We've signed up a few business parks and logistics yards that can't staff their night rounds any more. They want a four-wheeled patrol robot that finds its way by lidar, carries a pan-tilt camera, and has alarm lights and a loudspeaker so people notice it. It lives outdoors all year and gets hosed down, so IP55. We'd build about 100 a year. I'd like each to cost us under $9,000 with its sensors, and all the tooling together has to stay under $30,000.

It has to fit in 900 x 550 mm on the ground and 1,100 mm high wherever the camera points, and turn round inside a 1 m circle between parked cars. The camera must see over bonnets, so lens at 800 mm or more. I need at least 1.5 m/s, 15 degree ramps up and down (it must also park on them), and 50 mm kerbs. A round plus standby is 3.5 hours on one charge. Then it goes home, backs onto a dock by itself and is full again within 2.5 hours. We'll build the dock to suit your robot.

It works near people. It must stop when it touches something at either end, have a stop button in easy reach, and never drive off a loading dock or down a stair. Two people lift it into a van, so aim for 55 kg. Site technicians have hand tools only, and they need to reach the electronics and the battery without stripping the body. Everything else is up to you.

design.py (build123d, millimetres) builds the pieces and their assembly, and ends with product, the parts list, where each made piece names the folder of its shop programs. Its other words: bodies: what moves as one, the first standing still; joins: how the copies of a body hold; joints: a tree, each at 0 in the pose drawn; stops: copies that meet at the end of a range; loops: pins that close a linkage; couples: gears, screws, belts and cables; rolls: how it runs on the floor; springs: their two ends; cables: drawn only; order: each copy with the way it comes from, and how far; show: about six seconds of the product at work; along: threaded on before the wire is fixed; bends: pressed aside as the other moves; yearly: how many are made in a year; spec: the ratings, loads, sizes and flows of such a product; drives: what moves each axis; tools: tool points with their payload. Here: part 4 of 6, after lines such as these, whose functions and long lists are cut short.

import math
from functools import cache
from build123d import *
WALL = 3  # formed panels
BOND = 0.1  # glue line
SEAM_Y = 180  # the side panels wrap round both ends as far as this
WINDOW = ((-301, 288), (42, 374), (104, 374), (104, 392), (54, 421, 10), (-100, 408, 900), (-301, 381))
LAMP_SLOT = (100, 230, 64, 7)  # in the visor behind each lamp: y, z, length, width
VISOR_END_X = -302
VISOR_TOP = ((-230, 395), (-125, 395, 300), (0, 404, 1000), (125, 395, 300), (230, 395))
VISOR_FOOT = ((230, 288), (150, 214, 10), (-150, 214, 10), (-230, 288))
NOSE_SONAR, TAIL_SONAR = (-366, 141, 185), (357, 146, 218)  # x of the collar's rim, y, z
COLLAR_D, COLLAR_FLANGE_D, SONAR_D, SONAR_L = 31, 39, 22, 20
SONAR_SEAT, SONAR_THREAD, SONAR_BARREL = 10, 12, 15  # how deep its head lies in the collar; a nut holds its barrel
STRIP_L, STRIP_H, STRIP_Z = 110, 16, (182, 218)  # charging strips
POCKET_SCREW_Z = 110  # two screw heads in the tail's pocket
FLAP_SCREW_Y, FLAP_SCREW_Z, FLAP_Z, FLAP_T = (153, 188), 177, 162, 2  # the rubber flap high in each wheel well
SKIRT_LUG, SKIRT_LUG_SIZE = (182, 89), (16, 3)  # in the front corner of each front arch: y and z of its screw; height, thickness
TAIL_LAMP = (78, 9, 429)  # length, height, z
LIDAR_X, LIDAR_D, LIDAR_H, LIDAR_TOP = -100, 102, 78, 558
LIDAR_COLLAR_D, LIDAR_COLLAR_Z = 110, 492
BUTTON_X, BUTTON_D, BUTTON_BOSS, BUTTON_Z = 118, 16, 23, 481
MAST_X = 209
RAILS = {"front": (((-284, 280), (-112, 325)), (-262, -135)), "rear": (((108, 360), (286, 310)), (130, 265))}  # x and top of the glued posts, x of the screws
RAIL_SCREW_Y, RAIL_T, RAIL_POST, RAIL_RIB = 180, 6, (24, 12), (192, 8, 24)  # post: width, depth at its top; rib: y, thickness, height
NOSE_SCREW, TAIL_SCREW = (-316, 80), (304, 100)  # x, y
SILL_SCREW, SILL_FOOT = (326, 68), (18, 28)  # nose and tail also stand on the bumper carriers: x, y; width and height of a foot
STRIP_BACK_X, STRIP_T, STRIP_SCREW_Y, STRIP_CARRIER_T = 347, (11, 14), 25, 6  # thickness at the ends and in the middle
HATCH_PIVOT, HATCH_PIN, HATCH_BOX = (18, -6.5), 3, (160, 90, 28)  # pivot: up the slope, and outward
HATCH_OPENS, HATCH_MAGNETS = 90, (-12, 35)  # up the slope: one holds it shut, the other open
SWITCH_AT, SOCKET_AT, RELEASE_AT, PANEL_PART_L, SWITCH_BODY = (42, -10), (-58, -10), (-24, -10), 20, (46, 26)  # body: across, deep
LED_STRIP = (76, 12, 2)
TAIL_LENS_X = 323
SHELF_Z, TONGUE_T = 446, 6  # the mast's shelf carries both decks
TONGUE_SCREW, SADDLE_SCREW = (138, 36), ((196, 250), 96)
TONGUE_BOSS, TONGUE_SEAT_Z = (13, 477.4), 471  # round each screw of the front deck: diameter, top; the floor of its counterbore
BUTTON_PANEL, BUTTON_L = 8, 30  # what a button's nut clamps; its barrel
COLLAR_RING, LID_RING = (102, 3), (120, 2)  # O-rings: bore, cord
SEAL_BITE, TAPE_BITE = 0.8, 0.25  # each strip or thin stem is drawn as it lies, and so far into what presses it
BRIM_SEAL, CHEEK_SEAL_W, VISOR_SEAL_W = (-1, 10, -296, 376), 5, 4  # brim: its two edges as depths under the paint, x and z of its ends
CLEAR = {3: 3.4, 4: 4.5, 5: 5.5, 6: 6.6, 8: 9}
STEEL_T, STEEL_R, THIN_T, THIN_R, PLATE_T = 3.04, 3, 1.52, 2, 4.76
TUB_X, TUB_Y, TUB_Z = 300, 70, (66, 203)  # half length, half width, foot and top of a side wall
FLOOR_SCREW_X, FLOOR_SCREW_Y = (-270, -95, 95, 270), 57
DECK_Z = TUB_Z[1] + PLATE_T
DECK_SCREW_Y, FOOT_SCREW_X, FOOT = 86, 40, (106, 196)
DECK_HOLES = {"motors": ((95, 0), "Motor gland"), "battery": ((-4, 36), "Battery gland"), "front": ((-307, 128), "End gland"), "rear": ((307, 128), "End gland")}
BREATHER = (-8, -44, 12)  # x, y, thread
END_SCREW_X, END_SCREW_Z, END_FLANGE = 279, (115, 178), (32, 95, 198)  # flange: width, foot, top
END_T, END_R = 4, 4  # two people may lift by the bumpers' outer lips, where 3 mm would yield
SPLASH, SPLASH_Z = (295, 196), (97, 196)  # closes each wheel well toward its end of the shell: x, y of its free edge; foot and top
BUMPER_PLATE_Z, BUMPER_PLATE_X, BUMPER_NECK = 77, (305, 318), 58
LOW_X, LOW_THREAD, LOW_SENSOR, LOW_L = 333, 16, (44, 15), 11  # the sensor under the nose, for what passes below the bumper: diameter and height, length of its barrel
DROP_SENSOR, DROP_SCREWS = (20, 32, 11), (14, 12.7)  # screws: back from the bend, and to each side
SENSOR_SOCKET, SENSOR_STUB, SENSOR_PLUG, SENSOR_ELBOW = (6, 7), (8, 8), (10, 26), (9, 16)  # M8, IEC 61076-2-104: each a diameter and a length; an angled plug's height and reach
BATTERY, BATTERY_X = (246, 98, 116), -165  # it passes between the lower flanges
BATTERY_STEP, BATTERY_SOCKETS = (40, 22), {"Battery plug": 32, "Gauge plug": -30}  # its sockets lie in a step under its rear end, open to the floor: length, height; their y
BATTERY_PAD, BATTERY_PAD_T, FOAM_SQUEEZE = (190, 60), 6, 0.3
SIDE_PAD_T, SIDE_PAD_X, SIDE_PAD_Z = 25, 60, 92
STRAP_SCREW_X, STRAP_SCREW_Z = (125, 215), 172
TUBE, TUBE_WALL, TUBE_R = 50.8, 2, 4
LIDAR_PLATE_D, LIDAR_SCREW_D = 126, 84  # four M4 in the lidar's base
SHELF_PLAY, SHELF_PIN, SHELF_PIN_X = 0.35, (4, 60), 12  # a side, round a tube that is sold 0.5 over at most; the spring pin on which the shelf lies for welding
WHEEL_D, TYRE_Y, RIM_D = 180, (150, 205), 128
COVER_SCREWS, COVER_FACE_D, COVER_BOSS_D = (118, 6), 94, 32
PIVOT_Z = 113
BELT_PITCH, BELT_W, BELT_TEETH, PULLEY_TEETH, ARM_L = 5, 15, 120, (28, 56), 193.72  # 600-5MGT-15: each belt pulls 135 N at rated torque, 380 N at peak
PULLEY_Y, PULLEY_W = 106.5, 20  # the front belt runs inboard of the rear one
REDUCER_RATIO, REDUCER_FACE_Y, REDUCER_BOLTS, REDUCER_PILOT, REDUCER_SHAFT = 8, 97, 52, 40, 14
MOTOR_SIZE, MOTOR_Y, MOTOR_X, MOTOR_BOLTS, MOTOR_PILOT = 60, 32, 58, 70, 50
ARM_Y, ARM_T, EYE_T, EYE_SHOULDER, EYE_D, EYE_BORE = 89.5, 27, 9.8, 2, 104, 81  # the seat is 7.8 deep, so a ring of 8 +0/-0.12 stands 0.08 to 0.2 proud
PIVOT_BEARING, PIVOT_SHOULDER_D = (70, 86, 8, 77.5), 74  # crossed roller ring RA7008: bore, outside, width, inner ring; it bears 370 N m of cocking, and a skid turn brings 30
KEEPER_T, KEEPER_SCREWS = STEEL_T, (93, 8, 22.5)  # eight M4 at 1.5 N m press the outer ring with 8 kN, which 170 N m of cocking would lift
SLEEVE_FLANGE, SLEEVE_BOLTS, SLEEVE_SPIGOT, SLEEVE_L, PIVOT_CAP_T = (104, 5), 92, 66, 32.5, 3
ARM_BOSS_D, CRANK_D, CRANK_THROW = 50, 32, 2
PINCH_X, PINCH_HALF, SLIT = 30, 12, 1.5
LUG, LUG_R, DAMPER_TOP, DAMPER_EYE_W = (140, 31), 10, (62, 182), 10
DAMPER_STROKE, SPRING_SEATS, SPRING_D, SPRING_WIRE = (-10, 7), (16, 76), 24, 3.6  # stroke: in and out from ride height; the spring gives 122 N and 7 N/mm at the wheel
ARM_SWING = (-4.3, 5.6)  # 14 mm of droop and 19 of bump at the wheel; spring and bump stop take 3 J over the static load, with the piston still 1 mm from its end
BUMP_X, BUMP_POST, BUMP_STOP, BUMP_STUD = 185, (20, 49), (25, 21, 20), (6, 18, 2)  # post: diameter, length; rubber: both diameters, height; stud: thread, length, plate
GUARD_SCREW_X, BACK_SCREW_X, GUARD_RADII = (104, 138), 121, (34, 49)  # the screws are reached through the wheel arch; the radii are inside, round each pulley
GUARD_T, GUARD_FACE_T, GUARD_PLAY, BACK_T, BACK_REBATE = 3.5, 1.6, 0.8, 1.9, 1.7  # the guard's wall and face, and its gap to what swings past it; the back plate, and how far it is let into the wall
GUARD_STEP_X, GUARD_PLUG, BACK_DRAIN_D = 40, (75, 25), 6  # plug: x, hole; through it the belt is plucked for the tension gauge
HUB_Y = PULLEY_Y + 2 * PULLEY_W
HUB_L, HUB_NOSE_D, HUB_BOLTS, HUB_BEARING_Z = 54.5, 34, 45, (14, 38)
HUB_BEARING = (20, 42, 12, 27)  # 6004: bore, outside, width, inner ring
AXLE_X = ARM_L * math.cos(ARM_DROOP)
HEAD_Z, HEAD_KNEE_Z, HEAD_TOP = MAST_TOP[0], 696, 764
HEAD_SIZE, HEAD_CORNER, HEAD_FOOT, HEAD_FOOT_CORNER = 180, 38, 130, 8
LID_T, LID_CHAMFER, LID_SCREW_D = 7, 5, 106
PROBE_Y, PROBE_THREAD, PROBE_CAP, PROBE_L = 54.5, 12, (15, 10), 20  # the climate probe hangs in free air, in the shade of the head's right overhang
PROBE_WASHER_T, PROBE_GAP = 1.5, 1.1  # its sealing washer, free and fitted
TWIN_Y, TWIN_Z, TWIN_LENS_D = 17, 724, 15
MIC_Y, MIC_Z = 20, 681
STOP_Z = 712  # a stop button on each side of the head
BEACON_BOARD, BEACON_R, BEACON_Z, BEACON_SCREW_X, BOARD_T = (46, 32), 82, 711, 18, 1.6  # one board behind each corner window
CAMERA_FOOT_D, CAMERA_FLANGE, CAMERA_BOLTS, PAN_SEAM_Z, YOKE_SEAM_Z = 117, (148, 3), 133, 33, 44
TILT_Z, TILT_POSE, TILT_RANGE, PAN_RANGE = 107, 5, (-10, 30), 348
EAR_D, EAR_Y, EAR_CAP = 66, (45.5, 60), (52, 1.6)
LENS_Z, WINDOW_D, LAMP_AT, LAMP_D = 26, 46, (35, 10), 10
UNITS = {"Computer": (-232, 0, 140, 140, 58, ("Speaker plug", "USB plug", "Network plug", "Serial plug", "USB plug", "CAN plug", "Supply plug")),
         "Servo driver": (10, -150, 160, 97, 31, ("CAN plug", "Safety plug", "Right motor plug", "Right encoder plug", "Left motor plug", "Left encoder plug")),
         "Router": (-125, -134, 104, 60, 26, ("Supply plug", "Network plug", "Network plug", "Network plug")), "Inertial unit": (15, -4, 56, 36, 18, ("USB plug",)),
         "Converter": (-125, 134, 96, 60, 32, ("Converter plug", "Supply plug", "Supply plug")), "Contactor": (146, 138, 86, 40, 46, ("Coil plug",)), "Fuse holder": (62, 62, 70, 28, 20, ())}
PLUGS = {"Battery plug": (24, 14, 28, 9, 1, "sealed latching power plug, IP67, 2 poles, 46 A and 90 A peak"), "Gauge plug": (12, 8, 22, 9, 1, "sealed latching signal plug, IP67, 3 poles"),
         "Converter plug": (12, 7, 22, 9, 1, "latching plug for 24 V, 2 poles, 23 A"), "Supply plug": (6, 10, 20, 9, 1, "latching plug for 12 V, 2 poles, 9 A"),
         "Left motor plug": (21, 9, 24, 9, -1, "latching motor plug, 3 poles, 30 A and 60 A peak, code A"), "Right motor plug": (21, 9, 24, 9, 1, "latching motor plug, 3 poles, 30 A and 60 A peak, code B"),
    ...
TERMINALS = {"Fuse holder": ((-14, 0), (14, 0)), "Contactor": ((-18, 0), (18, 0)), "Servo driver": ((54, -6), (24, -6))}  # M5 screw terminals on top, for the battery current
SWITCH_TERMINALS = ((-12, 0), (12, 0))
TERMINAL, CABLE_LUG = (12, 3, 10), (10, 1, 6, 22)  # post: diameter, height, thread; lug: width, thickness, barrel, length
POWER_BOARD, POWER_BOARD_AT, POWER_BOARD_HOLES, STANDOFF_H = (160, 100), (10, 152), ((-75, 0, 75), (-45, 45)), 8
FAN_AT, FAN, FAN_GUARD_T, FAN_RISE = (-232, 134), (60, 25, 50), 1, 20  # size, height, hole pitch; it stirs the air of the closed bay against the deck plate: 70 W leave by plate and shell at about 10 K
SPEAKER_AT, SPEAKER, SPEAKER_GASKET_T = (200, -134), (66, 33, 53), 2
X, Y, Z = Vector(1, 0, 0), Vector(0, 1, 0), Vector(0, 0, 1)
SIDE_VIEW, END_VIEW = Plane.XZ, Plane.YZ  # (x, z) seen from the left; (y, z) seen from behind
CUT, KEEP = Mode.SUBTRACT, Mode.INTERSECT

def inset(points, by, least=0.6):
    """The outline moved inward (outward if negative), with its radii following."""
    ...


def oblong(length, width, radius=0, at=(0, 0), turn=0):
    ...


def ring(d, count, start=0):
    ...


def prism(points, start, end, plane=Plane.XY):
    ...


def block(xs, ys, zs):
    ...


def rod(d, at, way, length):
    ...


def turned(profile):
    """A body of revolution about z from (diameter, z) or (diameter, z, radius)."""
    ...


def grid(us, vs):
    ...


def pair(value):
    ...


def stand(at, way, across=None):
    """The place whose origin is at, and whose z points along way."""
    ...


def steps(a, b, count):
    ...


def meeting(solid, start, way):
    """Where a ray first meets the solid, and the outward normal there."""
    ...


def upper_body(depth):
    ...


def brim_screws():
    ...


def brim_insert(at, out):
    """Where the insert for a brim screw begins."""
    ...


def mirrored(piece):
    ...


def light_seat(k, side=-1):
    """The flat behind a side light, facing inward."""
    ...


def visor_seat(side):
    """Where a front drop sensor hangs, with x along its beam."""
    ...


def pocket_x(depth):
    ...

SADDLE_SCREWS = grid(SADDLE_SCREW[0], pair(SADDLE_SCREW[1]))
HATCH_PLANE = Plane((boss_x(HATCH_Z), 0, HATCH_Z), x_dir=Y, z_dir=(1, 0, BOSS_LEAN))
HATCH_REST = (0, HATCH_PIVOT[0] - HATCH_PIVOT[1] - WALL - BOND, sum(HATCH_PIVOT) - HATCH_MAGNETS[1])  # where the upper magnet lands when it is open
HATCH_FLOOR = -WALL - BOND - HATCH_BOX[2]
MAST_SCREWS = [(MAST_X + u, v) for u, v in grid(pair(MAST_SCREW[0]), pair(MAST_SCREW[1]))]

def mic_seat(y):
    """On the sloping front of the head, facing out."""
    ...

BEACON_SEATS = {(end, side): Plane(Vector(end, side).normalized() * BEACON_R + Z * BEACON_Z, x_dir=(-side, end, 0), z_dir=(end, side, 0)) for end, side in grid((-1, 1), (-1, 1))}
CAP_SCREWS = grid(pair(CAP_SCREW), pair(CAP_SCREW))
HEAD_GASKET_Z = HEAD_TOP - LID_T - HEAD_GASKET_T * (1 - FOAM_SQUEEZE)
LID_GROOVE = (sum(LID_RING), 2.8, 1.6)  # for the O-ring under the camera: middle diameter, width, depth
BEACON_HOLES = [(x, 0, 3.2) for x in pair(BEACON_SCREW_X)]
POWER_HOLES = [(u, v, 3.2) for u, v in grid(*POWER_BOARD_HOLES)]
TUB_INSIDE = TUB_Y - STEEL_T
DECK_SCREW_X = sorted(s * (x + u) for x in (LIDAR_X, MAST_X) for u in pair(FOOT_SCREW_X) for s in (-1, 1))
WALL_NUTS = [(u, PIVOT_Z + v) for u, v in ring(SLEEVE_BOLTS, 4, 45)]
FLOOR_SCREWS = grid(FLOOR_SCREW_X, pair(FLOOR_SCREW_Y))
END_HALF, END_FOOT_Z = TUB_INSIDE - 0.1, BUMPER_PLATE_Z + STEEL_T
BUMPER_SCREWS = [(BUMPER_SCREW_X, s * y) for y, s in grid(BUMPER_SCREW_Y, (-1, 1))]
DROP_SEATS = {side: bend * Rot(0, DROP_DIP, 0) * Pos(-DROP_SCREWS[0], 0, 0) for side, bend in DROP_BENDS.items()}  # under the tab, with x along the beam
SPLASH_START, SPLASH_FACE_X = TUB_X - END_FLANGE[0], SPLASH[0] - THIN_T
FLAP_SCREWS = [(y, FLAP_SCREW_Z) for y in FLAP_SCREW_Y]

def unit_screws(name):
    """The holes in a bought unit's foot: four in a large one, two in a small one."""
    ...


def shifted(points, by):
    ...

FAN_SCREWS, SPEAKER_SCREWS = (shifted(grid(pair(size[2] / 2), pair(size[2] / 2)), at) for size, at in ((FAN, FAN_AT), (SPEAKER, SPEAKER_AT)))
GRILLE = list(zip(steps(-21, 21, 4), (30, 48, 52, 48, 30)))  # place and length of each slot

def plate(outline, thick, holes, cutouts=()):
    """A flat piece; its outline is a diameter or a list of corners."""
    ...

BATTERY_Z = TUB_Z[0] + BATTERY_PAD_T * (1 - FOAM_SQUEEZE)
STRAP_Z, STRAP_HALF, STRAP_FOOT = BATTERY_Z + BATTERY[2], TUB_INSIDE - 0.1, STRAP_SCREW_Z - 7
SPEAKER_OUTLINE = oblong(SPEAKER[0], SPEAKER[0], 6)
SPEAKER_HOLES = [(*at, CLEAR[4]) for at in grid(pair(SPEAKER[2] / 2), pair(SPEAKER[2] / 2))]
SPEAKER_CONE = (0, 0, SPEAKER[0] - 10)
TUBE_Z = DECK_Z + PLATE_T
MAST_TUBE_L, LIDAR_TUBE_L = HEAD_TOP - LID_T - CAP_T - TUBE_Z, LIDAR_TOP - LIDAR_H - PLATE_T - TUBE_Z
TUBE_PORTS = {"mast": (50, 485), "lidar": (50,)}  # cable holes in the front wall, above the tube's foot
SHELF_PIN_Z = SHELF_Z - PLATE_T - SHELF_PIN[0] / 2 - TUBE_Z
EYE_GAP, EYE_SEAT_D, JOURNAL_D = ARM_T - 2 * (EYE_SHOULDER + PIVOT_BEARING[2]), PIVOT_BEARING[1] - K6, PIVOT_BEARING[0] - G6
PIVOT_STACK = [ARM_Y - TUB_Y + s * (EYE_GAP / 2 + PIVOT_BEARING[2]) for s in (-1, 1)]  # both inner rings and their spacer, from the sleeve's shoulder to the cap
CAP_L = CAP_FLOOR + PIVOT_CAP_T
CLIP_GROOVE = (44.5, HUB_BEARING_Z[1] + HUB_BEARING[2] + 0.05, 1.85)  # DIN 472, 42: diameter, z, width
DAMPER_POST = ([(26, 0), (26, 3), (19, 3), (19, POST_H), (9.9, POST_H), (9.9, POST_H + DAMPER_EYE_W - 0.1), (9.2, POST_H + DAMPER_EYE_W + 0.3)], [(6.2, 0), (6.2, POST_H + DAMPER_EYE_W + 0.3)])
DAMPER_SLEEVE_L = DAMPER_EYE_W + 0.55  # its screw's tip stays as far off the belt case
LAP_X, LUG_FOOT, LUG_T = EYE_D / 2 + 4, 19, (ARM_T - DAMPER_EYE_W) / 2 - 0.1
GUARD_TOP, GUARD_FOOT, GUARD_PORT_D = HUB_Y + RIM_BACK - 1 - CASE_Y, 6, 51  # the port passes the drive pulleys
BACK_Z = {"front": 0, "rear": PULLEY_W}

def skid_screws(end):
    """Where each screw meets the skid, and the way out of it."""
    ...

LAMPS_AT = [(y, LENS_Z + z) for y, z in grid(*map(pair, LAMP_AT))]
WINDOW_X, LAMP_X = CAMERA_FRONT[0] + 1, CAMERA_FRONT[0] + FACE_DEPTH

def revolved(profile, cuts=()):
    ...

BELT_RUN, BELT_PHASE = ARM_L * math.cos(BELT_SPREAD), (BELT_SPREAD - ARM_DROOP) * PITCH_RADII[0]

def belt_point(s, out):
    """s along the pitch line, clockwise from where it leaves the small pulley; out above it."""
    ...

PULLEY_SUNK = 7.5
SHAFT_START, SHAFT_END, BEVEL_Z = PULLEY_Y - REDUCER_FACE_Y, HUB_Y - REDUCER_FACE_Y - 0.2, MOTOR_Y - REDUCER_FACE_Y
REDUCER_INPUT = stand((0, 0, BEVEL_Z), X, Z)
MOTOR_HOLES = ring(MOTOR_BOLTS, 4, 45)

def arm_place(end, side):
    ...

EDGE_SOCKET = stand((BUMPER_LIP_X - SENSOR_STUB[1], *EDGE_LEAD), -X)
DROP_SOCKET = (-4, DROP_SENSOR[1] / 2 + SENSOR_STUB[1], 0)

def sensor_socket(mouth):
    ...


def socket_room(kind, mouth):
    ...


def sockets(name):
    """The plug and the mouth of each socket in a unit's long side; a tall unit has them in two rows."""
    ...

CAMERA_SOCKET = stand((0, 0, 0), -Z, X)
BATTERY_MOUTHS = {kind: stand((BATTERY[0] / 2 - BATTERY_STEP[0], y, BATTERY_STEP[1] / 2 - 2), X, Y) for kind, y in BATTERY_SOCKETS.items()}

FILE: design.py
@cache
def make_left_visor_seal():
    """A strip round the visor's lower corner, from the nose's seal to the window's; the side panel, which laps over it, presses it."""
    outline = [*VISOR_TOP, *VISOR_FOOT]
    with BuildPart() as seal:
        add(prism(inset(outline, -VISOR_SEAL_W), -400, VISOR_END_X + VISOR_SEAL_W, END_VIEW) & block((-400, -290), (-260, 4 - SEAM_Y), (200, WINDOW[0][1] - BOND)))
        add(upper_body(WALL - SEAL_BITE), mode=KEEP)
        add([upper_body(2 * WALL), prism(outline, -400, VISOR_END_X, END_VIEW)], mode=CUT)
    return seal.part


def make_right_visor_seal():
    return mirrored(make_left_visor_seal())


def unit(name, fins=0):
    """A cased unit on a foot, with keyed sockets in one long side and its screw terminals on top."""
    length, width, high = UNITS[name][2:5]
    with BuildPart() as case:
        add([prism(oblong(length, width, 3), 0, 3), prism(oblong(length - 22, width, 3), 0, high)])
        add([block((x - 2, x + 2), pair(width), (high - 10, high)) for x in steps(18 - length / 2, length / 2 - 18, fins)] if fins else [], mode=CUT)
        add([rod(TERMINAL[0], (*at, high), Z, TERMINAL[1]) for at in TERMINALS.get(name, ())])
        add([*(socket_room(*socket) for socket in sockets(name)), *(rod(5, (*at, high + TERMINAL[1]), -Z, TERMINAL[2]) for at in TERMINALS.get(name, ()))], mode=CUT)
        add([rod(CLEAR[4], (*at, 0), Z, 3) for at in unit_screws(name)], mode=CUT)
    return case.part


def make_fan():
    size, high, pitch = FAN
    with BuildPart() as fan:
        add(plate(oblong(size, size, 4), high, [(0, 0, size - 3), *[(*at, CLEAR[4]) for at in grid(pair(pitch / 2), pair(pitch / 2))]]))
        add([rod(26, (0, 0, 1), Z, high - 2), *(block((10, size / 2 - 1), pair(0.6), pair(10)).rotate(Axis.X, 35).moved(Pos(0, 0, high / 2)).rotate(Axis.Z, 360 * k / 7) for k in range(7))])
    return fan.part


def make_fan_guard():
    size, _, pitch = FAN
    return plate(oblong(size, size, 4), FAN_GUARD_T, [(*at, CLEAR[4]) for at in grid(pair(pitch / 2), pair(pitch / 2))], [oblong(length, 8, 3.9, (0, v)) for v, length in GRILLE])


def make_speaker():
    size, high, _ = SPEAKER
    with BuildPart() as speaker:
        add([plate(SPEAKER_OUTLINE, 2, SPEAKER_HOLES), turned([(0, 2), (size - 4, 2), (34, 18), (45, 18), (45, high), (0, high)])])
        add(turned([(0, 0), (SPEAKER_CONE[2], 0), (18, 12), (0, 12)]), mode=CUT)
    return speaker.part

def panel_part(d, head, behind, socket=False):
    """Its head stands on z = 0, and its threaded barrel goes down through the panel."""
    return revolved([(0, -behind), (d, -behind), (d, 0), *head, (0, head[-1][1])], [sensor_socket(stand((0, 0, -behind), -Z))] * socket)


LIDAR_BANDS = (13, 62)


def make_lidar_base():
    return revolved([(0, 0), (LIDAR_D - 2, 0), (LIDAR_D, 1.5), (LIDAR_D, LIDAR_BANDS[0]), (0, LIDAR_BANDS[0])], [rod(4, (*at, 0), Z, 8) for at in ring(LIDAR_SCREW_D, 4)])


def make_lidar_window():
    return revolved([(0, LIDAR_BANDS[0]), (LIDAR_D - 1, LIDAR_BANDS[0]), (LIDAR_D - 1, LIDAR_BANDS[1]), (0, LIDAR_BANDS[1])])


def make_lidar_top():
    notches = [block((LIDAR_D / 2 - 9, LIDAR_D), pair(2), (LIDAR_H - 5, LIDAR_H)).rotate(Axis.Z, 20 * k) for k in range(18)]
    return revolved([(0, LIDAR_BANDS[1]), (LIDAR_D, LIDAR_BANDS[1]), (LIDAR_D, LIDAR_H, 3), (0, LIDAR_H)], notches)


def make_sonar():
    return panel_part(SONAR_THREAD, [(SONAR_D, 0), (SONAR_D, SONAR_SEAT + 0.8, 1.5), (16, SONAR_SEAT + 0.8), (15.5, SONAR_SEAT + 0.3)], SONAR_BARREL, True)


def make_drop_sensor():
    """It looks along +x."""
    length, width, high = DROP_SENSOR
    with BuildPart() as sensor:
        add([prism(oblong(length, width, 1.5), *pair(high / 2)), rod(SENSOR_STUB[0], DROP_SOCKET, -Y, SENSOR_STUB[1])])
        add([prism(oblong(width - 10, high - 4, 2), length / 2 - 0.5, length, END_VIEW), *(rod(3.2, (0, v, high / 2), -Z, high) for v in pair(DROP_SCREWS[1])), sensor_socket(stand(DROP_SOCKET, Y))], mode=CUT)
    return sensor.part


def brick(length, width, high):
    with BuildPart() as piece:
        add(prism(oblong(length, width), 0, high))
    return piece.part


def make_twin_camera():
    with BuildPart() as module:
        add([prism(oblong(62, 20, 2), -20, 0), *(rod(TWIN_LENS_D, (y, 0, 0), Z, WALL) for y in pair(TWIN_Y))])
        add([stand((y, 0, WALL), -Z) * turned([(0, 0), (11, 0), (6, 2), (0, 1.2)]) for y in pair(TWIN_Y)], mode=CUT)
    return module.part


# ---------------------------------------------------------------- where each copy goes, what moves as one, and the order of assembly
HOME = Location()
PLACES, BODIES, JOINS, ORDER = {}, {"chassis": []}, [], []
JOINTS, COUPLES, LOOPS, STOPS, BENDS, SPRINGS, DRIVES, TYRES, LUGS, SENSOR_LEADS = [], [], [], [], [], [], [], [], {}, {}
SIDES, ENDS = {"left": -1, "right": 1}, {"front": -1, "rear": 1}
SCREW_SIZES = {("Button", "ISO7380"): "M3x6 M3x16 M4x8 M4x10 M4x12 M4x16 M5x8 M5x10 M5x12 M5x16 M8x12", ("Cap", "ISO4762"): "M4x16 M4x30 M4x50 M5x20 M5x40 M6x20 M6x25 M6x35", ("Sunk", "ISO10642"): "M4x8 M4x12 M5x10 M5x16"}
SCREWS = {**{f"{kind} screw {size}": f"{standard} {size}" for (kind, standard), sizes in SCREW_SIZES.items() for size in sizes.split()}, "Short tapping screw": "TAPPING 2.9x9.5", "Long tapping screw": "TAPPING 2.9x19"}


def listed(vector):
    return [round(v, 4) + 0.0 for v in Vector(vector)]


def spot(place, point=(0, 0, 0)):
    return (place * Pos(*point)).position


def heading(place, way=Z):
    return spot(place, way) - spot(place)


def copy(piece, place=HOME, body="chassis", on=None, how="glue"):
    """Enters one copy of a piece, and its join to the copy that it is fixed on."""
    PLACES.setdefault(piece, []).append(place)
    name = f"{piece}-{len(PLACES[piece])}"
    BODIES.setdefault(body, []).append(name)
    JOINS.extend([[name, on, how]] if on else [])
    return name


def put(names, way=None, travel=40, **more):
    step = {"put": [names] if isinstance(names, str) else names, **more}
    return step if way is None else {**step, "from": listed(way), "travel": travel}


def group(name, steps):
    ORDER.append({"group": name, "steps": steps})
    return "@" + name


def screws(piece, points, way, place=HOME, body="chassis", beyond=None):
    """The step that drives one screw at each point; way is where their heads face, and beyond is where they are brought from."""
    names, length = [copy(piece, place * stand(p, way), body) for p in points], float(SCREWS[piece].split("x")[-1]) + 6
    return put(names, heading(place, way), length) if beyond is None else put(names, path=[listed(heading(place, way) * length), listed(beyond)])


def inserts(points, way, host, place=HOME):
    return put([copy("Insert", place * stand(p, way), on=host, how="press") for p in points], heading(place, way), 10)


def clinched(d, points, way, host, place=HOME, body="chassis"):
    """The step that presses a nut into the sheet at each point; way is where their bodies stand."""
    return put([copy(f"Clinch nut M{d}", place * stand(p, way), body, host, "press") for p in points], heading(place, way), 10)


def at_height(points, z):
    return [(p[0], p[1], z) for p in points]


def hinge(name, on, at, axis, moves=None, **more):
    JOINTS.append({"name": name, "type": "hinge", "on": on, "moves": moves or name, "at": listed(at), "axis": listed(axis), **more})


def rolling_bearing(kind, place, inner, outer):
    """inner, outer: the body of each ring, the copy that it sits on, and how."""
    return [copy(f"{kind} bearing {ring_name}", place, *seat) for ring_name, seat in (("inner ring", inner), ("outer ring", outer))]


def nutted(piece, size, place, thick):
    """The steps that fit a panel part and run its nut up behind the panel."""
    return [put(copy(piece, place), heading(place), 60), put(copy(f"Panel nut M{size}", place * Pos(0, 0, -thick) * Rot(180, 0, 0)), -heading(place), 40)]


def plugged(kind, mouth, host):
    return copy(kind, mouth, on=host, how="press")


def sensor_plug(name, mouth, host, angled=True):
    """The step that plugs the loom into a sensor; an angled plug's lead leaves along the x of the socket's mouth."""
    SENSOR_LEADS[name] = mouth * (stand((SENSOR_ELBOW[1], 0, SENSOR_ELBOW[0]), X) if angled else Pos(0, 0, SENSOR_PLUG[1]))
    return put(copy("Angled sensor plug" if angled else "Sensor plug", mouth, on=host, how="snap"), heading(mouth), 12)


def barrel_sensor(piece, name, size, place, thick, length, turn=None):
    """The steps that fit a sensor by its nut, and plug into the end of its barrel; with a turn, the plug is angled."""
    fitted = nutted(piece, size, place, thick)
    return [*fitted, sensor_plug(name, place * stand((0, 0, -length), -Z, X) * Rot(0, 0, turn or 0), fitted[0]["put"][0], turn is not None)]


def drop_sensor(name, seat, side, bolt):
    """The steps that screw one under its seat; left and right lie the other way up, so that both sockets face inward."""
    place = seat * Pos(0, 0, -DROP_SENSOR[2] / 2) * Rot(90 + 90 * side, 0, 0)
    sensor = copy("Drop sensor", place)
    mouth = stand(spot(place, DROP_SOCKET), heading(place, Y), heading(seat))
    return [put(sensor, -heading(seat), 20), screws(bolt, [(0, v, -DROP_SENSOR[2]) for v in pair(DROP_SCREWS[1])], -Z, seat), sensor_plug((name, side), mouth, sensor, name == "rear drop")]


def terminal(place, leads, beyond):
    """The steps that screw the lugs of one or two leads on a terminal; leads gives the name of each, and the angle at which it leaves."""
    LUGS.update({name: place * Pos(0, 0, k * CABLE_LUG[1]) * Rot(0, 0, turn) for k, (name, turn) in enumerate(leads.items())})
    return [*(put(copy("Cable lug", LUGS[name]), path=[listed(heading(place) * 20), listed(beyond)]) for name in leads), screws("Button screw M5x8", [(0, 0, len(leads) * CABLE_LUG[1])], Z, place, beyond=beyond)]


def suspension(title, end, side, wall_steps):
    """One swing arm with its axle, coil-over damper and bump stop; gives the arm's step, and those that bolt the damper's top."""
    arm_body, place, out = f"{title} arm", arm_place(end, side), Y * side
    arm = copy("Swing arm", place, arm_body)
    bearing = rolling_bearing("Pivot", place * Pos(0, 0, -EYE_GAP / 2 - PIVOT_BEARING[2]), ("chassis",), (arm_body, arm, "press"))
    axle_place = stand(spot(place, (ARM_L, 0, 0)) + out * ARM_T / 2, out, heading(place, Y).cross(out))
    axle = copy("Axle", axle_place, arm_body, arm, "clamp")
    top, foot = Vector(end * DAMPER_TOP[0], side * ARM_Y, DAMPER_TOP[1]), spot(place, (*LUG, 0))
    damper = stand(top, foot - top, Y)
    parts = [copy("Damper body", damper, f"{title} damper"), copy("Damper rod", damper, f"{title} damper rod"), copy("Damper spring", damper * Pos(0, 0, SPRING_SEATS[0]), f"{title} damper")]
    lug = place * Pos(*LUG, LUG_T - ARM_T / 2)
    pin = [put(copy("Damper sleeve", lug, arm_body), heading(lug), 25), put(copy("Washer M6", lug * Pos(0, 0, DAMPER_SLEEVE_L), arm_body), heading(lug)), screws("Cap screw M6x20", [(0, 0, DAMPER_SLEEVE_L + 1.6)], Z, lug, arm_body)]
    keeper = place * Pos(0, 0, -EYE_GAP / 2)
    clamp = [put(copy("Keeper ring", keeper, arm_body), heading(place), 20), screws("Sunk screw M4x12", at_height(ring(*KEEPER_SCREWS), KEEPER_T), Z, keeper, arm_body)]
    built = group(arm_body, [put(arm), put(bearing, heading(place), 30), *clamp, put(axle, out), put(parts, heading(place)), *pin])
    seat = stand((top.X, side * TUB_Y, top.Z), out)
    under = Pos(end * BUMP_X, side * DECK_SCREW_Y, TUB_Z[1] - STEEL_T - BUMP_POST[1])
    rubber = copy("Bump stop", under)
    wall_steps += [put(copy("Damper post", seat), out), put(copy("Bump post", under), -Z), screws("Sunk screw M4x12", [(0, 0, BUMP_POST[1] + STEEL_T)], Z, under), put([copy("Bump stop stud", under), rubber], -Z, 25)]
    tip = DAMPER_POST[0][-1][1]
    fixing = [put(copy("Washer M6", seat * Pos(0, 0, tip)), out), screws("Cap screw M6x35", [(0, 0, tip + 1.6)], Z, seat)]
    hinge(arm_body, "chassis", spot(place), Y * -end, range=list(ARM_SWING))
    BENDS.append([rubber, arm])
    hinge(f"{title} damper", "chassis", top, Y)
    JOINTS.append({"name": f"{title} damper rod", "type": "slide", "on": f"{title} damper", "moves": f"{title} damper rod", "at": listed(top), "axis": listed(heading(damper)), "range": list(DAMPER_STROKE)})
    LOOPS.append({"between": [f"{title} damper rod", arm_body], "at": listed(foot), "axis": [0, 1, 0]})
    SPRINGS.append({"copy": parts[2], "from": [f"{title} damper", listed(spot(damper, (0, 0, SPRING_SEATS[0])))], "to": [f"{title} damper rod", listed(spot(damper, (0, 0, SPRING_SEATS[1])))]})
    return put(built, out, 70), fixing


def belt_case(title, end, side, belt):
    """The steps that screw the back plate on its arm, lay the belt in, and close the guard over it."""
    arm_body, name, arm, out = f"{title} arm", title.split()[1], arm_place(end, side), Y * side
    face, foot = stand(spot(arm) + out * ARM_T / 2, out, heading(arm, X)), BACK_Z[name]
    upright = lambda middle, own: Pos(out * (ARM_T / 2 + middle)) * arm * Pos(0, 0, -own)  # for a flat piece: the height of its middle over the arm, and over its own origin
    under, bolt = upright((foot + GUARD_TOP) / 2, (foot + GUARD_TOP) / 2), f"Cap screw M5x{20 + foot}"
    guard = copy(f"{name.title()} belt guard", face, arm_body)
    shod = group(f"{title} guard", [put(guard), put(copy(f"{name.title()} skid", under, arm_body), -Z, 20), *(screws("Short tapping screw", [at], way, under, arm_body) for at, way in skid_screws(name)),
                                    put(copy("Guard plug", face * Pos(GUARD_PLUG[0], 0, GUARD_TOP - GUARD_FACE_T), arm_body, guard, "snap"), out, 15)])
    spacer = [put(copy("Case spacer", upright(foot / 2, foot / 2), arm_body), out, 120)] if foot else []
    return [*spacer, put(copy(f"{name.title()} back plate", upright(foot + BACK_T / 2, BACK_T / 2), arm_body), out, 120), screws(bolt, [(BACK_SCREW_X, 0, foot + BACK_T)], Z, face, arm_body, beyond=out * 110),
            put(belt, in_place="wound"),  # it is endless, and is worked over the drive pulley's flange
            put(shod, out, 120), screws(bolt, [(x, 0, foot + BACK_T + GUARD_FOOT) for x in GUARD_SCREW_X], Z, face, arm_body, beyond=out * 110)]


def wheel(title, end, side, driver):
    """The steps that put one wheel on its axle and belt it to the drive. The eccentric is turned until the belt is taut, and the pinch screw locks it from below."""
    arm_body, own, arm, out = f"{title} arm", f"{title} wheel", arm_place(end, side), Y * side
    centre = Vector(end * AXLE_X, side * HUB_Y, WHEEL_D / 2)
    groove = belt_point(BELT_PHASE + BELT_PITCH * math.ceil(BELT_RUN / BELT_PITCH + 1), 0)
    hub = stand(centre, out, heading(arm, (groove[0] - ARM_L, groove[1], 0)))
    reach = PULLEY_W * (2 if end < 0 else 1)
    rim = copy("Rim", hub, own)
    tyre = copy("Tyre", hub, own, rim)
    bearings = [rolling_bearing("Hub", hub * Pos(0, 0, z), (arm_body,), (own, rim, "press")) for z in HUB_BEARING_Z]
    pulley_copy = copy("Wheel pulley", hub * Pos(0, 0, -reach), own)
    spacer = [put(copy("Pulley spacer", hub * Pos(0, 0, -PULLEY_W), own), -out)] if end < 0 else []
    built = group(own, [put(rim), put(tyre, out, 70), put(bearings[0], out, 50), put(copy("Hub sleeve", hub * Pos(0, 0, HUB_BEARING_Z[0] + HUB_BEARING[2]), arm_body), out), put(bearings[1], out),
                        put(copy("Circlip", hub * Pos(0, 0, CLIP_GROOVE[1]), own, rim, "snap"), out), *spacer, put(pulley_copy, -out),
                        screws(f"Cap screw M5x{reach}", at_height(ring(HUB_BOLTS, 4), PULLEY_SUNK - reach), -Z, hub, own)])
    belt = copy("Belt", Pos(0, side * (HUB_Y - reach + PULLEY_W / 2 - ARM_Y), 0) * arm, arm_body)
    seat = HUB_BEARING_Z[1] + HUB_BEARING[2]
    hinge(own, arm_body, centre, -Y)
    COUPLES.append({"follows": own, "drive": f"{title.split()[0]} drive", "between": [pulley_copy, driver], "belt": belt})
    TYRES.append([own, tyre])
    return [*belt_case(title, end, side, belt), put(built, out, 110), screws("Cap screw M6x25", [(ARM_L + PINCH_X, CRANK_THROW - PINCH_HALF, 0)], -Y, arm, arm_body),
            put(copy("Axle washer", hub * Pos(0, 0, seat), arm_body), out), screws("Button screw M8x12", [(0, 0, seat + 2)], Z, hub, arm_body),
            put(copy("Wheel cover", hub * Pos(0, 0, HUB_L), own), out), screws("Button screw M4x10", at_height(ring(*COVER_SCREWS), HUB_L + 3), Z, hub, own)]


def drive_side(title, side):
    """A side wall with its motor, reducer and both arms; gives that group, and the steps for its wheels."""
    out, shaft_body, rotor_body = Y * side, f"{title} drive", f"{title} rotor"
    face, pivot = stand((0, side * REDUCER_FACE_Y, PIVOT_Z), out, X), stand((0, side * TUB_Y, PIVOT_Z), out, X)
    shaft, motor = stand(spot(face), out, Z), stand((MOTOR_X, side * MOTOR_Y, PIVOT_Z), -X, -out)
    reducer = [copy("Reducer case", face), copy("Reducer output", shaft, shaft_body), copy("Reducer input", face * REDUCER_INPUT, rotor_body)]
    servo = [copy("Motor stator", motor), copy("Motor rotor", motor, rotor_body), copy("Motor brake", motor), copy("Motor encoder", motor)]
    geared = group(f"{title} gear motor", [put(reducer), put(servo, X), screws("Cap screw M4x16", at_height(MOTOR_HOLES, -8), -Z, motor)])
    turn = Rot(0, 0, 90 - 90 * side)
    wall = copy("Side wall", turn)
    nuts = [clinched(5, [(x, TUB_INSIDE, z) for x, z in WALL_NUTS], -Y, wall, turn), clinched(5, [(x, DECK_SCREW_Y, TUB_Z[1] - STEEL_T) for x in DECK_SCREW_X], -Z, wall, turn),
            clinched(4, [(x, FLOOR_SCREW_Y, TUB_Z[0] + STEEL_T) for x in FLOOR_SCREW_X], Z, wall, turn), clinched(6, [(x, TUB_INSIDE, DAMPER_TOP[1]) for x in pair(DAMPER_TOP[0])], -Y, wall, turn)]
    pads = [copy("Side pad", stand((BATTERY_X + u - side * SIDE_PAD_T / 2, side * TUB_INSIDE, SIDE_PAD_Z), X * side, Z), on=wall) for u in pair(SIDE_PAD_X)]
    steps = [put(wall), *nuts, put(pads, -out), put(copy("Pivot sleeve", pivot), out), screws("Sunk screw M5x10", at_height(ring(SLEEVE_BOLTS, 4, 45), SLEEVE_FLANGE[1]), Z, pivot),
             put(geared, -out, 100), screws("Sunk screw M5x16", at_height(ring(REDUCER_BOLTS, 4, 45), SLEEVE_L), Z, pivot)]
    arms = {end: suspension(f"{title} {name}", end, side, steps) for name, end in ENDS.items()}
    pulleys = {end: copy("Drive pulley", shaft * Pos(0, 0, SHAFT_START + PULLEY_W * (end > 0)), shaft_body) for end in (-1, 1)}
    cap = pivot * Pos(0, 0, PIVOT_STACK[1])
    steps += [arms[-side][0], put(copy("Pivot spacer", pivot * Pos(0, 0, PIVOT_STACK[0] + PIVOT_BEARING[2])), out, 70), arms[side][0],
              put(copy("Pivot cap", cap), out, 60), screws("Sunk screw M4x8", at_height(ring(REDUCER_BOLTS, 4), CAP_L), Z, cap), *arms[-1][1], *arms[1][1],
              put(copy("Key", shaft, shaft_body), Z, 10), put(pulleys[-1], out, 50), put(pulleys[1], out), put(copy("Shaft washer", shaft * Pos(0, 0, SHAFT_END + 0.2), shaft_body), out),
              screws("Button screw M5x10", [(0, 0, SHAFT_END + 1.7)], Z, shaft, shaft_body)]
    hinge(shaft_body, "chassis", spot(face), -Y)
    hinge(rotor_body, "chassis", spot(motor), X)
    COUPLES.append({"follows": rotor_body, "drive": shaft_body, "ratio": REDUCER_RATIO, "between": [reducer[2], reducer[1]], "unit": True})
    DRIVES.append({"joint": shaft_body, "by": servo[:2], "rated": 6, "peak": 17, "speed": 2300, "brake": True})  # 0.8 and 2.3 N m at the motor; twice this at the wheels, 1.8 m/s
    return group(f"{title} side", steps), [step for name, end in ENDS.items() for step in wheel(f"{title} {name}", end, side, pulleys[end])]


def end_wall(name, end):
    turn = Rot(0, 0, 90 - 90 * end)
    wall = copy("End wall", turn)
    nuts = [clinched(5, [(END_SCREW_X, s * (END_HALF - END_T), z) for z in END_SCREW_Z], Y * -s, wall, turn) for s in (-1, 1)]
    return group(f"{name} wall", [put(wall), *nuts, clinched(5, at_height(BUMPER_SCREWS, END_FOOT_Z + END_T), Z, wall, turn)])


def splash_plate(name, end, side):
    turn, face = Rot(0, 0, 90 - 90 * end), end * SPLASH_FACE_X
    sheet = copy("Splash plate" if end == side else "Mirrored splash plate", turn)
    on_plate = lambda points, x: [(x, side * y, z) for y, z in points]
    flap = stand((face - end * FLAP_T / 2, 0, 0), X * side, Y * side) * Pos(0, 0, -FLAP_T / 2)
    steps = [put(sheet), clinched(4, on_plate(FLAP_SCREWS + [SKIRT_LUG] * (end < 0), end * SPLASH[0]), X * end, sheet),
             put(copy("Splash flap", flap), X * -end), screws("Button screw M4x8", on_plate(FLAP_SCREWS, face - end * FLAP_T), X * -end)]
    if end < 0:
        steps += [put(copy(f"{name.split()[0].title()} skirt lug"), X), screws("Button screw M4x8", on_plate([SKIRT_LUG], face + SKIRT_LUG_SIZE[1]), X)]
    return put(group(f"{name} splash plate", steps), Y * side, 140)


def chassis():
    (left, left_wheels), (right, right_wheels) = (drive_side(*side) for side in SIDES.items())
    strap = copy("Battery strap", Pos(BATTERY_X, 0, 0))
    nuts = [clinched(4, [(-x, s * (STRAP_HALF - THIN_T), STRAP_SCREW_Z) for x in STRAP_SCREW_X], Y * -s, strap) for s in (-1, 1)]
    closed = lambda name: [*(splash_plate(f"{name} {title}", end, SIDES[name]) for title, end in ENDS.items()),
                           screws("Button screw M5x12", [(x, SIDES[name] * (TUB_Y + THIN_T), z) for x, z in grid(pair(END_SCREW_X), END_SCREW_Z)], Y * SIDES[name])]
    return [put(left), *(put(end_wall(*end), Y, 60) for end in ENDS.items()), *closed("left"), put(right, Y, 100), *closed("right"), put(group("strap", [put(strap), *nuts]), Z, 70),
            *(screws("Button screw M4x8", [(-x, s * TUB_Y, STRAP_SCREW_Z) for x in STRAP_SCREW_X], Y * s) for s in (-1, 1)), *left_wheels, *right_wheels]


def battery():
    """It goes in last, from below, with the robot on stands; both its plugs lie in the floor's opening."""
    place = Pos(BATTERY_X, 0, BATTERY_Z)
    pack, floor = copy("Battery", place), copy("Floor")
    padded = group("floor", [put(floor), put(copy("Battery pad", Pos(BATTERY_X - BATTERY_STEP[0] / 2, 0, TUB_Z[0]), on=floor), Z)])
    return [put(pack, -Z, 130), put([plugged(kind, place * mouth, pack) for kind, mouth in BATTERY_MOUTHS.items()], path=[[11, 0, 0], [0, 0, -30]]),
            put(padded, -Z, 30), screws("Button screw M4x8", at_height(FLOOR_SCREWS, TUB_Z[0] - THIN_T), -Z)]


def unit_place(name):
    """Its sockets face the middle of the deck."""
    x, y = UNITS[name][:2]
    return Pos(x, y, DECK_Z) * Rot(0, 0, 180 * (y > 0))


def electronics():
    """The deck plate with all that stands on it."""
    deck = copy("Deck plate", Pos(0, 0, TUB_Z[1]))
    steps, plugs = [put(deck), put(copy("Edge seal", on=deck), in_place="wound")], []
    for name in UNITS:
        place = unit_place(name)
        case = copy(name, place)
        steps += [put(case, Z), screws("Button screw M4x8", at_height(unit_screws(name), 3), Z, place)]
        plugs += [put([plugged(kind, place * mouth, case) for kind, mouth in sockets(name)], path=[listed(heading(place, Y) * 15), [0, 0, 120]])] if sockets(name) else []
    steps += [put(copy(name, Pos(*at, TUB_Z[1]), on=deck, how="snap"), Z, 15) for at, name in DECK_HOLES.values()]
    steps += nutted("Breather", BREATHER[2], stand((*BREATHER[:2], TUB_Z[1]), -Z), PLATE_T)
    fan_z, speaker_z = DECK_Z + FAN_RISE, DECK_Z + SPEAKER_GASKET_T * (1 - FOAM_SQUEEZE)
    posts = shifted([hole[:2] for hole in POWER_HOLES], POWER_BOARD_AT)
    steps += [put([copy("Fan spacer", Pos(*at, DECK_Z)) for at in FAN_SCREWS], Z), put(copy("Fan", Pos(*FAN_AT, fan_z)), Z), put(copy("Fan guard", Pos(*FAN_AT, fan_z + FAN[1])), Z),
              screws("Cap screw M4x50", at_height(FAN_SCREWS, fan_z + FAN[1] + FAN_GUARD_T), Z),
              put(copy("Speaker gasket", Pos(*SPEAKER_AT, DECK_Z)), Z), put(copy("Speaker", Pos(*SPEAKER_AT, speaker_z)), Z), screws("Button screw M4x8", at_height(SPEAKER_SCREWS, speaker_z + 2), Z),
              put([copy("Standoff", Pos(*at, DECK_Z)) for at in posts], Z, 10), put(copy("Power board", Pos(*POWER_BOARD_AT, DECK_Z + STANDOFF_H)), Z), screws("Button screw M3x6", at_height(posts, DECK_Z + STANDOFF_H + BOARD_T), Z)]
    feet = [x + u for x in (LIDAR_X, MAST_X) for u in pair(FOOT_SCREW_X)]
    mast, pillar = (copy(name, Pos(x, 0, TUBE_Z)) for name, x in (("Mast tube", MAST_X), ("Lidar tube", LIDAR_X)))  # fillet welded all round
    pin = copy("Shelf pin", stand((MAST_X + SHELF_PIN_X, 0, TUBE_Z + SHELF_PIN_Z), Y), on=mast, how="press")
    mast_steps = [put(mast), put(pin, Y, 70), put(copy("Mast shelf", Pos(MAST_X, 0, SHELF_Z - PLATE_T), on=mast, how="weld"), Z, 340), put(copy("Post foot", Pos(MAST_X, 0, DECK_Z), on=mast, how="weld"), -Z), put(copy("Mast cap", Pos(MAST_X, 0, TUBE_Z + MAST_TUBE_L), on=mast, how="weld"), Z)]
    bushed = lambda tube, x, ports: put([copy("Tube grommet", stand((x - TUBE / 2 + TUBE_WALL, 0, TUBE_Z + z), -X), on=tube, how="snap") for z in ports], -X, 15)
    base = Pos(LIDAR_X, 0, LIDAR_TOP - LIDAR_H)
    mast_steps.append(bushed(mast, MAST_X, TUBE_PORTS["mast"]))
    table = copy("Lidar plate", base * Pos(0, 0, -PLATE_T), on=pillar, how="weld")
    collar = copy("Lidar collar", base, on=table)
    sealed = group("lidar collar", [put(collar), put(copy("Collar O-ring", Pos(LIDAR_X, 0, (LIDAR_TOP - LIDAR_H + LIDAR_COLLAR_Z) / 2), on=collar, how="snap"), Z, 15)])
    lidar_steps = [put(pillar), put(copy("Post foot", Pos(LIDAR_X, 0, DECK_Z), on=pillar, how="weld"), -Z), put(table, Z), bushed(pillar, LIDAR_X, TUBE_PORTS["lidar"]), put(sealed, Z), put(copy("Lidar gasket", base, on=table), Z),
                   put([copy(f"Lidar {part}", base) for part in ("base", "window", "top")], Z), *(screws("Button screw M4x10", [(u, v, -PLATE_T)], -Z, base, beyond=(2 * u, 2 * v, 0)) for u, v in ring(LIDAR_SCREW_D, 4))]
    return [put(group("electronics", steps), Z), screws("Button screw M5x10", at_height(grid([x for x in DECK_SCREW_X if x not in feet], pair(DECK_SCREW_Y)), DECK_Z), Z),
            put(group("mast", mast_steps), Z, 80), put(group("lidar", lidar_steps), Z, 80), screws("Button screw M5x16", at_height(grid(feet, pair(DECK_SCREW_Y)), TUBE_Z), Z), *plugs]


def battery_leads():
    """Their lugs are screwed down from above, through the front deck's opening."""
    leads = {"Fuse holder": ({"fuse out": 180, "charge": -120}, {"fuse in": 20}), "Contactor": ({"contactor in": 180, "board plus": -45}, {"contactor out": 90}), "Servo driver": ({"driver plus": 0}, {"driver minus": 90, "board minus": 180})}
    return [step for name, pairs in leads.items() for at, lugs in zip(TERMINALS[name], pairs) for step in terminal(unit_place(name) * Pos(*at, UNITS[name][4] + TERMINAL[1]), lugs, (-60, 0, 80))]


def led_strip(place, host):
    return put(copy("LED strip", place, on=host), heading(place), 15)


def sonar(piece, place, at, out, panel):
    holder = copy(piece, place, on=panel)
    seat, name = stand(Vector(at) - out * SONAR_SEAT, out, Y), ("nose sonar" if out.X < 0 else "tail sonar", math.copysign(1, at[1]))
    return [put(holder, -out), *barrel_sensor("Sonar", name, SONAR_THREAD, seat, SONAR_L - SONAR_SEAT, SONAR_BARREL, -90)]


def nose_panel():
    nose = copy("Nose")
    insert, visor = copy("Nose insert", on=nose), copy("Visor", on=nose)
    threaded = [inserts([(NOSE_SCREW[0], y, TUB_Z[1]) for y in pair(NOSE_SCREW[1])], Z, insert), inserts([(-SILL_SCREW[0], y, END_FOOT_Z) for y in pair(SILL_SCREW[1])], -Z, insert)]
    steps = [put(nose), put(group("nose insert", [put(insert), *threaded]), X), put(visor, X, 60), put(copy("Visor rail", on=visor), X)]
    for name, side in SIDES.items():
        ends = [meeting(upper_body(2 * WALL + BOND), (-400, side * (LAMP_SLOT[0] + u), LAMP_SLOT[1] + u * math.tan(math.radians(4))), X) for u in pair(LED_STRIP[0] / 2)]
        along, inward = (ends[1][0] - ends[0][0]).normalized(), -(ends[0][1] + ends[1][1]).normalized()
        inward = (inward - along * inward.dot(along)).normalized()
        steps += [put(copy(f"{name.title()} head lamp", on=visor), -X), led_strip(stand((ends[0][0] + ends[1][0]) / 2 + inward * BOND / 2, inward, along), visor),
                  put(copy(f"{name.title()} drop holder", on=visor), X), *drop_sensor("front drop", visor_seat(side), -side, "Long tapping screw"),
                  *sonar(f"{name.title()} nose collar", HOME, (NOSE_SONAR[0], side * NOSE_SONAR[1], NOSE_SONAR[2]), -X, nose), put(copy(f"{name.title()} nose seal", on=nose), X),
                  *(put(copy(f"{name.title()} {seam} seal", on=visor), X) for seam in ("visor", "window"))]
    return [put(group("nose", steps), path=[[0, 0, -2], [-60, 0, 0]]), screws("Button screw M4x10", [(NOSE_SCREW[0], y, DECK_Z) for y in pair(NOSE_SCREW[1])], Z)]


def side_panel(name, side):
    title = name.title()
    panel = copy(f"{title} side")
    window = copy(f"{title} window", on=panel)
    steps = [put(panel), put(window, Y * -side), put(copy(f"{title} side seal", on=panel), path=[[0, 0, 25], [0, -30 * side, 0]])]
    for k, end in enumerate(ENDS):
        lens = copy(f"{title} {end} lens", on=panel)
        steps += [put(lens, Y * -side, 20), led_strip(Location(light_seat(k, side)), lens), put(copy(f"{title} {end} rail", on=panel), Y * -side)]
    return [put(group(f"{name} panel", steps), path=[[0, 2 * side, 2], [0, 100 * side, 0]]), screws("Button screw M4x12", [(x, side * RAIL_SCREW_Y, DECK_Z + RAIL_T) for end in RAILS.values() for x in end[1]], Z)]


def rear_deck():
    deck = copy("Rear deck")
    lens, saddle = copy("Tail lens", on=deck), copy("Deck saddle", on=deck)
    steps = [put(deck), put(group("deck saddle", [put(saddle), inserts(at_height(SADDLE_SCREWS, SHELF_Z), -Z, saddle)]), -Z), put(lens, -X, 20), led_strip(stand((TAIL_LENS_X, 0, TAIL_LAMP[2]), -X, Y), lens)]
    return [put(group("rear deck", steps), X, 260), screws("Button screw M4x10", at_height(SADDLE_SCREWS, SHELF_Z - PLATE_T), -Z),
            put(copy("Deck seal", on=deck), path=[[0, 0, -2], [-60, 0, 0], [0, 0, 90]]), put(copy("Mast seal", on=deck), Z, 330)]


def front_deck():
    """The service lid: six screws from outside, and it lifts off over the lidar and bares every board."""
    deck = copy("Front deck")
    rail = copy("Brim rail", on=deck)
    rail_steps = [put(rail), *(inserts([brim_insert(at, out)], out, rail) for at, out in brim_screws())]
    button = nutted("Call button", BUTTON_D, Pos(BUTTON_X, 0, BUTTON_Z), BUTTON_PANEL)
    steps = [put(deck), put(group("brim rail", rail_steps), -Z), put(copy("Deck tongue", on=deck), -Z), put(copy("Lidar bezel", on=deck), Z), *button,
             put(copy("Brim seal", on=deck), -Z), *(put(copy(f"{name.title()} cheek seal", on=deck), Y * -side, 20) for name, side in SIDES.items())]
    seats = [(TONGUE_SCREW[0], y, TONGUE_SEAT_Z) for y in pair(TONGUE_SCREW[1])]
    return [put(group("front deck", steps), path=[[0, 0, 125], [-560, 0, 0]]), *(screws("Button screw M4x16" if k < 2 else "Button screw M4x12", [at], out) for k, (at, out) in enumerate(brim_screws())),
            put([copy("Sealing washer M4", Pos(*at)) for at in seats], Z), screws("Cap screw M4x30", at_height(seats, TONGUE_SEAT_Z + 0.8), Z, beyond=(-120, 0, 100))]

def hatch_box(panel):
    """The box behind the hatch, with the main switch, the charging socket and the key switch that frees the brakes."""
    place = Location(HATCH_PLANE)
    box, hatch, out = copy("Hatch box", place, on=panel), copy("Hatch", place, "hatch"), heading(place)
    moving = [copy("Hatch magnet", place * Pos(0, v, -WALL), "hatch", hatch) for v in HATCH_MAGNETS]
    shut, rest = (copy("Hatch magnet", place * seat, on=box) for seat in (Pos(0, HATCH_MAGNETS[0], -WALL - BOND - 2), stand(HATCH_REST, -Y)))
    switch = place * Pos(*SWITCH_AT, HATCH_FLOOR - WALL)
    steps = [put(box), put(shut, out), put(rest, path=[listed(heading(place, Y) * 4), listed(out * 40)]), put(copy("Main switch", switch), -out), put(copy("Panel nut M22", switch * Pos(0, 0, WALL)), out),
             *(step for at, name in zip(SWITCH_TERMINALS, ("switch in", "switch out")) for step in terminal(switch * stand((*at, -SWITCH_BODY[1] - TERMINAL[1]), -Z, -Y), {name: 0}, out * -20)),
             *nutted("Charge socket", 22, place * Pos(*SOCKET_AT, HATCH_FLOOR), WALL), *nutted("Release switch", BUTTON_D, place * Pos(*RELEASE_AT, HATCH_FLOOR), WALL),
             put(group("hatch", [put(hatch), put(moving, -out)]), out), *(put(copy("Hatch pin", place * stand((s * (HATCH_BOX[0] / 2 + 4), *HATCH_PIVOT), X * -s), on=box), Y * s, 25) for s in (-1, 1))]
    hinge("hatch", "chassis", spot(place, (0, *HATCH_PIVOT)), -Y, range=[0, HATCH_OPENS], holds_by="hand")  # at each end a pair of magnets holds it with 4 N, ten times its weight
    STOPS.extend({"joint": "hatch", "at": at, "between": [hatch, box]} for at in (0, HATCH_OPENS))
    return put(group("hatch box", steps), -out)


def tail():
    panel = copy("Tail panel")
    carrier = copy("Strip carrier", on=panel)
    studs = [Vector(STRIP_BACK_X - STRIP_CARRIER_T, y, z) for y, z in grid(pair(STRIP_SCREW_Y), STRIP_Z)]
    steps = [put(panel), put(group("strip carrier", [put(carrier), inserts([(TAIL_SCREW[0], y, DECK_Z) for y in pair(TAIL_SCREW[1])], -Z, carrier)]), -X),
             put([copy("Charging strip", stand((STRIP_BACK_X, 0, z), X, Y)) for z in STRIP_Z], X), put([copy("Strip spacer", stand(at, X)) for at in studs], -X, 15),
             put([copy("Washer M4", stand(at, -X)) for at in studs], -X, 15), screws("Button screw M4x12", [at - X * 0.8 for at in studs], -X), hatch_box(panel), put(copy("Tail seal", on=panel), -X)]
    for name, s in SIDES.items():
        y = s * SILL_SCREW[1]
        foot = copy("Tail foot", Pos(0, y, 0))
        threaded = [inserts([(SILL_SCREW[0], y, END_FOOT_Z)], -Z, foot), inserts([(pocket_x(WALL), y, POCKET_SCREW_Z)], X, foot)]
        steps += [*sonar("Tail collar", Pos(0, (s - 1) * TAIL_SONAR[1], 0), (TAIL_SONAR[0], s * TAIL_SONAR[1], TAIL_SONAR[2]), X, panel), put(copy(f"{name.title()} ledge", on=panel), -X),
                  put(group(f"{name} tail foot", [put(foot), *threaded]), -X), screws("Button screw M4x10", [(pocket_x(0), y, POCKET_SCREW_Z)], X)]
    return [put(group("tail", steps), path=[[2, 0, 2], [110, 0, 0]]), screws("Button screw M4x10", [(TAIL_SCREW[0], y, TUB_Z[1]) for y in pair(TAIL_SCREW[1])], -Z, beyond=Z * -190)]


def bumper(name, end):
    place = Rot(0, 0, 90 - 90 * end)
    carrier = copy("Bumper carrier", place)
    edge = copy("Safety edge", place, on=carrier)
    steps = [put(carrier), put(edge, X * end), sensor_plug(f"{name} edge", place * EDGE_SOCKET, edge, False)]
    if end < 0:
        steps += barrel_sensor("Low sensor", "low sensor", LOW_THREAD, stand((-LOW_X, 0, BUMPER_PLATE_Z), -Z), STEEL_T, LOW_L)
    else:
        steps += [step for side, seat in DROP_SEATS.items() for step in drop_sensor("rear drop", seat, side, "Button screw M3x16")]
    return [put(group(f"{name} bumper", steps), -Z, 50), screws("Button screw M5x10", at_height(BUMPER_SCREWS, BUMPER_PLATE_Z), -Z, place),
            screws("Button screw M4x10", [(SILL_SCREW[0], y, BUMPER_PLATE_Z) for y in pair(SILL_SCREW[1])], -Z, place)]


def head():
    place, top = Pos(MAST_X, 0, 0), Pos(MAST_X, 0, HEAD_TOP)
    shell, cover = copy("Head shell", place), copy("Mast cover")
    steps = [put(shell), inserts(at_height(ring(LID_SCREW_D, 4), HEAD_TOP - LID_T), Z, shell, place), put(copy("Twin camera", place * stand((WALL - HEAD_SIZE / 2, 0, TWIN_Z), -X, Y), on=shell), path=[[48, 0, 0], [0, 0, 70]])]
    steps += [put(copy("Microphone", place * stand(at - out * 4, out), on=shell), -out, 10) for at, out in map(mic_seat, pair(MIC_Y))]
    under = (MAST_X, PROBE_Y, HEAD_Z - PROBE_GAP)
    probe, *inside = barrel_sensor("Climate probe", "probe", PROBE_THREAD, stand(under, -Z, -X), WALL + PROBE_GAP, PROBE_L, 30)
    steps += [put(copy("Probe washer", Pos(*under) * Pos(0, 0, (PROBE_GAP - PROBE_WASHER_T) / 2)), -Z), probe, *(put(step["put"], path=[[0, 0, PROBE_L], [0, -40, 0], [0, 0, 90]]) for step in inside)]
    for seat in (place * Location(plane) for plane in BEACON_SEATS.values()):
        steps += [put(copy("Beacon board", seat), Z, 80), screws("Short tapping screw", at_height(BEACON_HOLES, BOARD_T), Z, seat)]
    steps += [put(copy(f"{colour} lens", place * Rot(0, 0, 90 + 90 * side), on=shell), Y * side, 60) for colour, side in (("Red", -1), ("Blue", 1))]
    steps += [step for side in SIDES.values() for step in nutted("Stop button", BUTTON_D, place * stand((0, side * HEAD_SIZE / 2, STOP_Z), Y * side), WALL)]
    return [put(cover, Z, 330), put(copy("Neck seal", on=cover), Z, 120), put(group("head", steps), Z, 120), screws("Short tapping screw", at_height(MAST_SCREWS, HEAD_Z + WALL), Z),
            put(copy("Head gasket", Pos(MAST_X, 0, HEAD_GASKET_Z), on=shell), Z), put(copy("Head lid", top), Z),
            screws("Sunk screw M5x16", at_height(CAP_SCREWS, 0), Z, top), screws("Sunk screw M4x12", at_height(ring(LID_SCREW_D, 4), 0), Z, top), put(copy("Lid O-ring", top * Pos(0, 0, LID_RING[1] / 2 - LID_GROOVE[2])), Z)]


PAN = Pos(MAST_X, 0, HEAD_TOP)
TILT = PAN * Pos(0, 0, TILT_Z) * Rot(0, TILT_POSE, 0)


def camera():
    """One sealed unit on four screws. Its lead has slack in the mast, and is drawn up through the lid to be plugged in."""
    foot, yoke, housing = copy("Camera foot", PAN), copy("Yoke", PAN, "pan"), copy("Camera body", TILT, "tilt")
    parts = [foot, yoke, *(copy("Ear cap", PAN * stand((0, s * (EAR_Y[1] - EAR_CAP[1]), TILT_Z), Y * s), "pan") for s in (-1, 1)), housing, copy("Camera front", TILT, "tilt"), copy("Hood", TILT, "tilt"),
             copy("Camera window", TILT * stand((WINDOW_X, 0, LENS_Z), X), "tilt"), *(copy("Lamp lens", TILT * stand((LAMP_X + 1, y, z), -X), "tilt") for y, z in LAMPS_AT)]
    hinge("pan", "chassis", spot(PAN), Z, range=list(pair(PAN_RANGE / 2)))
    hinge("tilt", "pan", spot(TILT), Y, range=[limit - TILT_POSE for limit in TILT_RANGE])
    DRIVES.extend({"joint": joint, "by": by, "rated": 0.5, "peak": 0.6, "speed": 28} for joint, by in (("pan", [foot, yoke]), ("tilt", [yoke, housing])))  # the torque is an estimate for such a camera
    unit_steps = [put(parts), put(plugged("Network plug", PAN * CAMERA_SOCKET, foot), -Z)]
    return [put(group("camera", unit_steps), Z), *(screws("Button screw M4x10", [(u, v, CAMERA_FLANGE[1])], Z, PAN, beyond=(2 * u, 2 * v, 0)) for u, v in ring(CAMERA_BOLTS, 4, 45))]


FINAL = [*chassis(), *electronics(), *nose_panel(), *(step for side in SIDES.items() for step in side_panel(*side)), *rear_deck(), *tail(), *battery_leads(),
         *(step for end in ENDS.items() for step in bumper(*end)), *head(), *camera(), *front_deck(), *battery()]


# ---------------------------------------------------------------- wiring
CABLES = []
POWER, SIGNAL, NETWORK = "#c8501e rubber", "black rubber", "#3b6fb0 rubber"


def cable(d, finish, *runs, body="chassis"):
    """A sheathed cable along corners, each rounded to a little over three diameters. A body's name among the corners holds from there on."""
    corners = []
    for item in (item for run in runs for item in (run if isinstance(run, list) else [run])):
        body, corners = (item, corners) if isinstance(item, str) else (body, [*corners, (body, Vector(item))])
    points = [p for _, p in corners]
    ways = [(b - a).normalized() for a, b in zip(points, points[1:])]
    leads = [0, *(3.3 * d * math.tan(math.radians(a.get_angle(b)) / 2) for a, b in zip(ways, ways[1:])), 0]
    through = []
    for k, way in enumerate(ways):
        spare = (points[k + 1] - points[k]).length - leads[k] - leads[k + 1]
        share = min(1, 1 + spare / (leads[k] + leads[k + 1] or 1))
        ends = [(corners[k][0], points[k] + way * leads[k] * share), (corners[k + 1][0], points[k + 1] - way * leads[k + 1] * share)]
        through += [[on, listed(at), listed(way)] for on, at in (ends if spare > 0.5 else ends[k == len(ways) - 1:][:1])]
    CABLES.append({"d": d, "finish": finish, "through": through})


def plug_end(kind, mouth, lead, u=0):
    """Out of the back of a plug."""
    return [spot(mouth, (u, 0, PLUGS[kind][2] - PLUGS[kind][3] + on)) for on in (0, lead)]


def plug(name, k, height, lead=18):
    """Out of a unit's plug, and up to a height above the deck."""
    kind, mouth = sockets(name)[k]
    start, knee = plug_end(kind, unit_place(name) * mouth, lead)
    return [start, knee, Vector(knee.X, knee.Y, DECK_Z + height)]
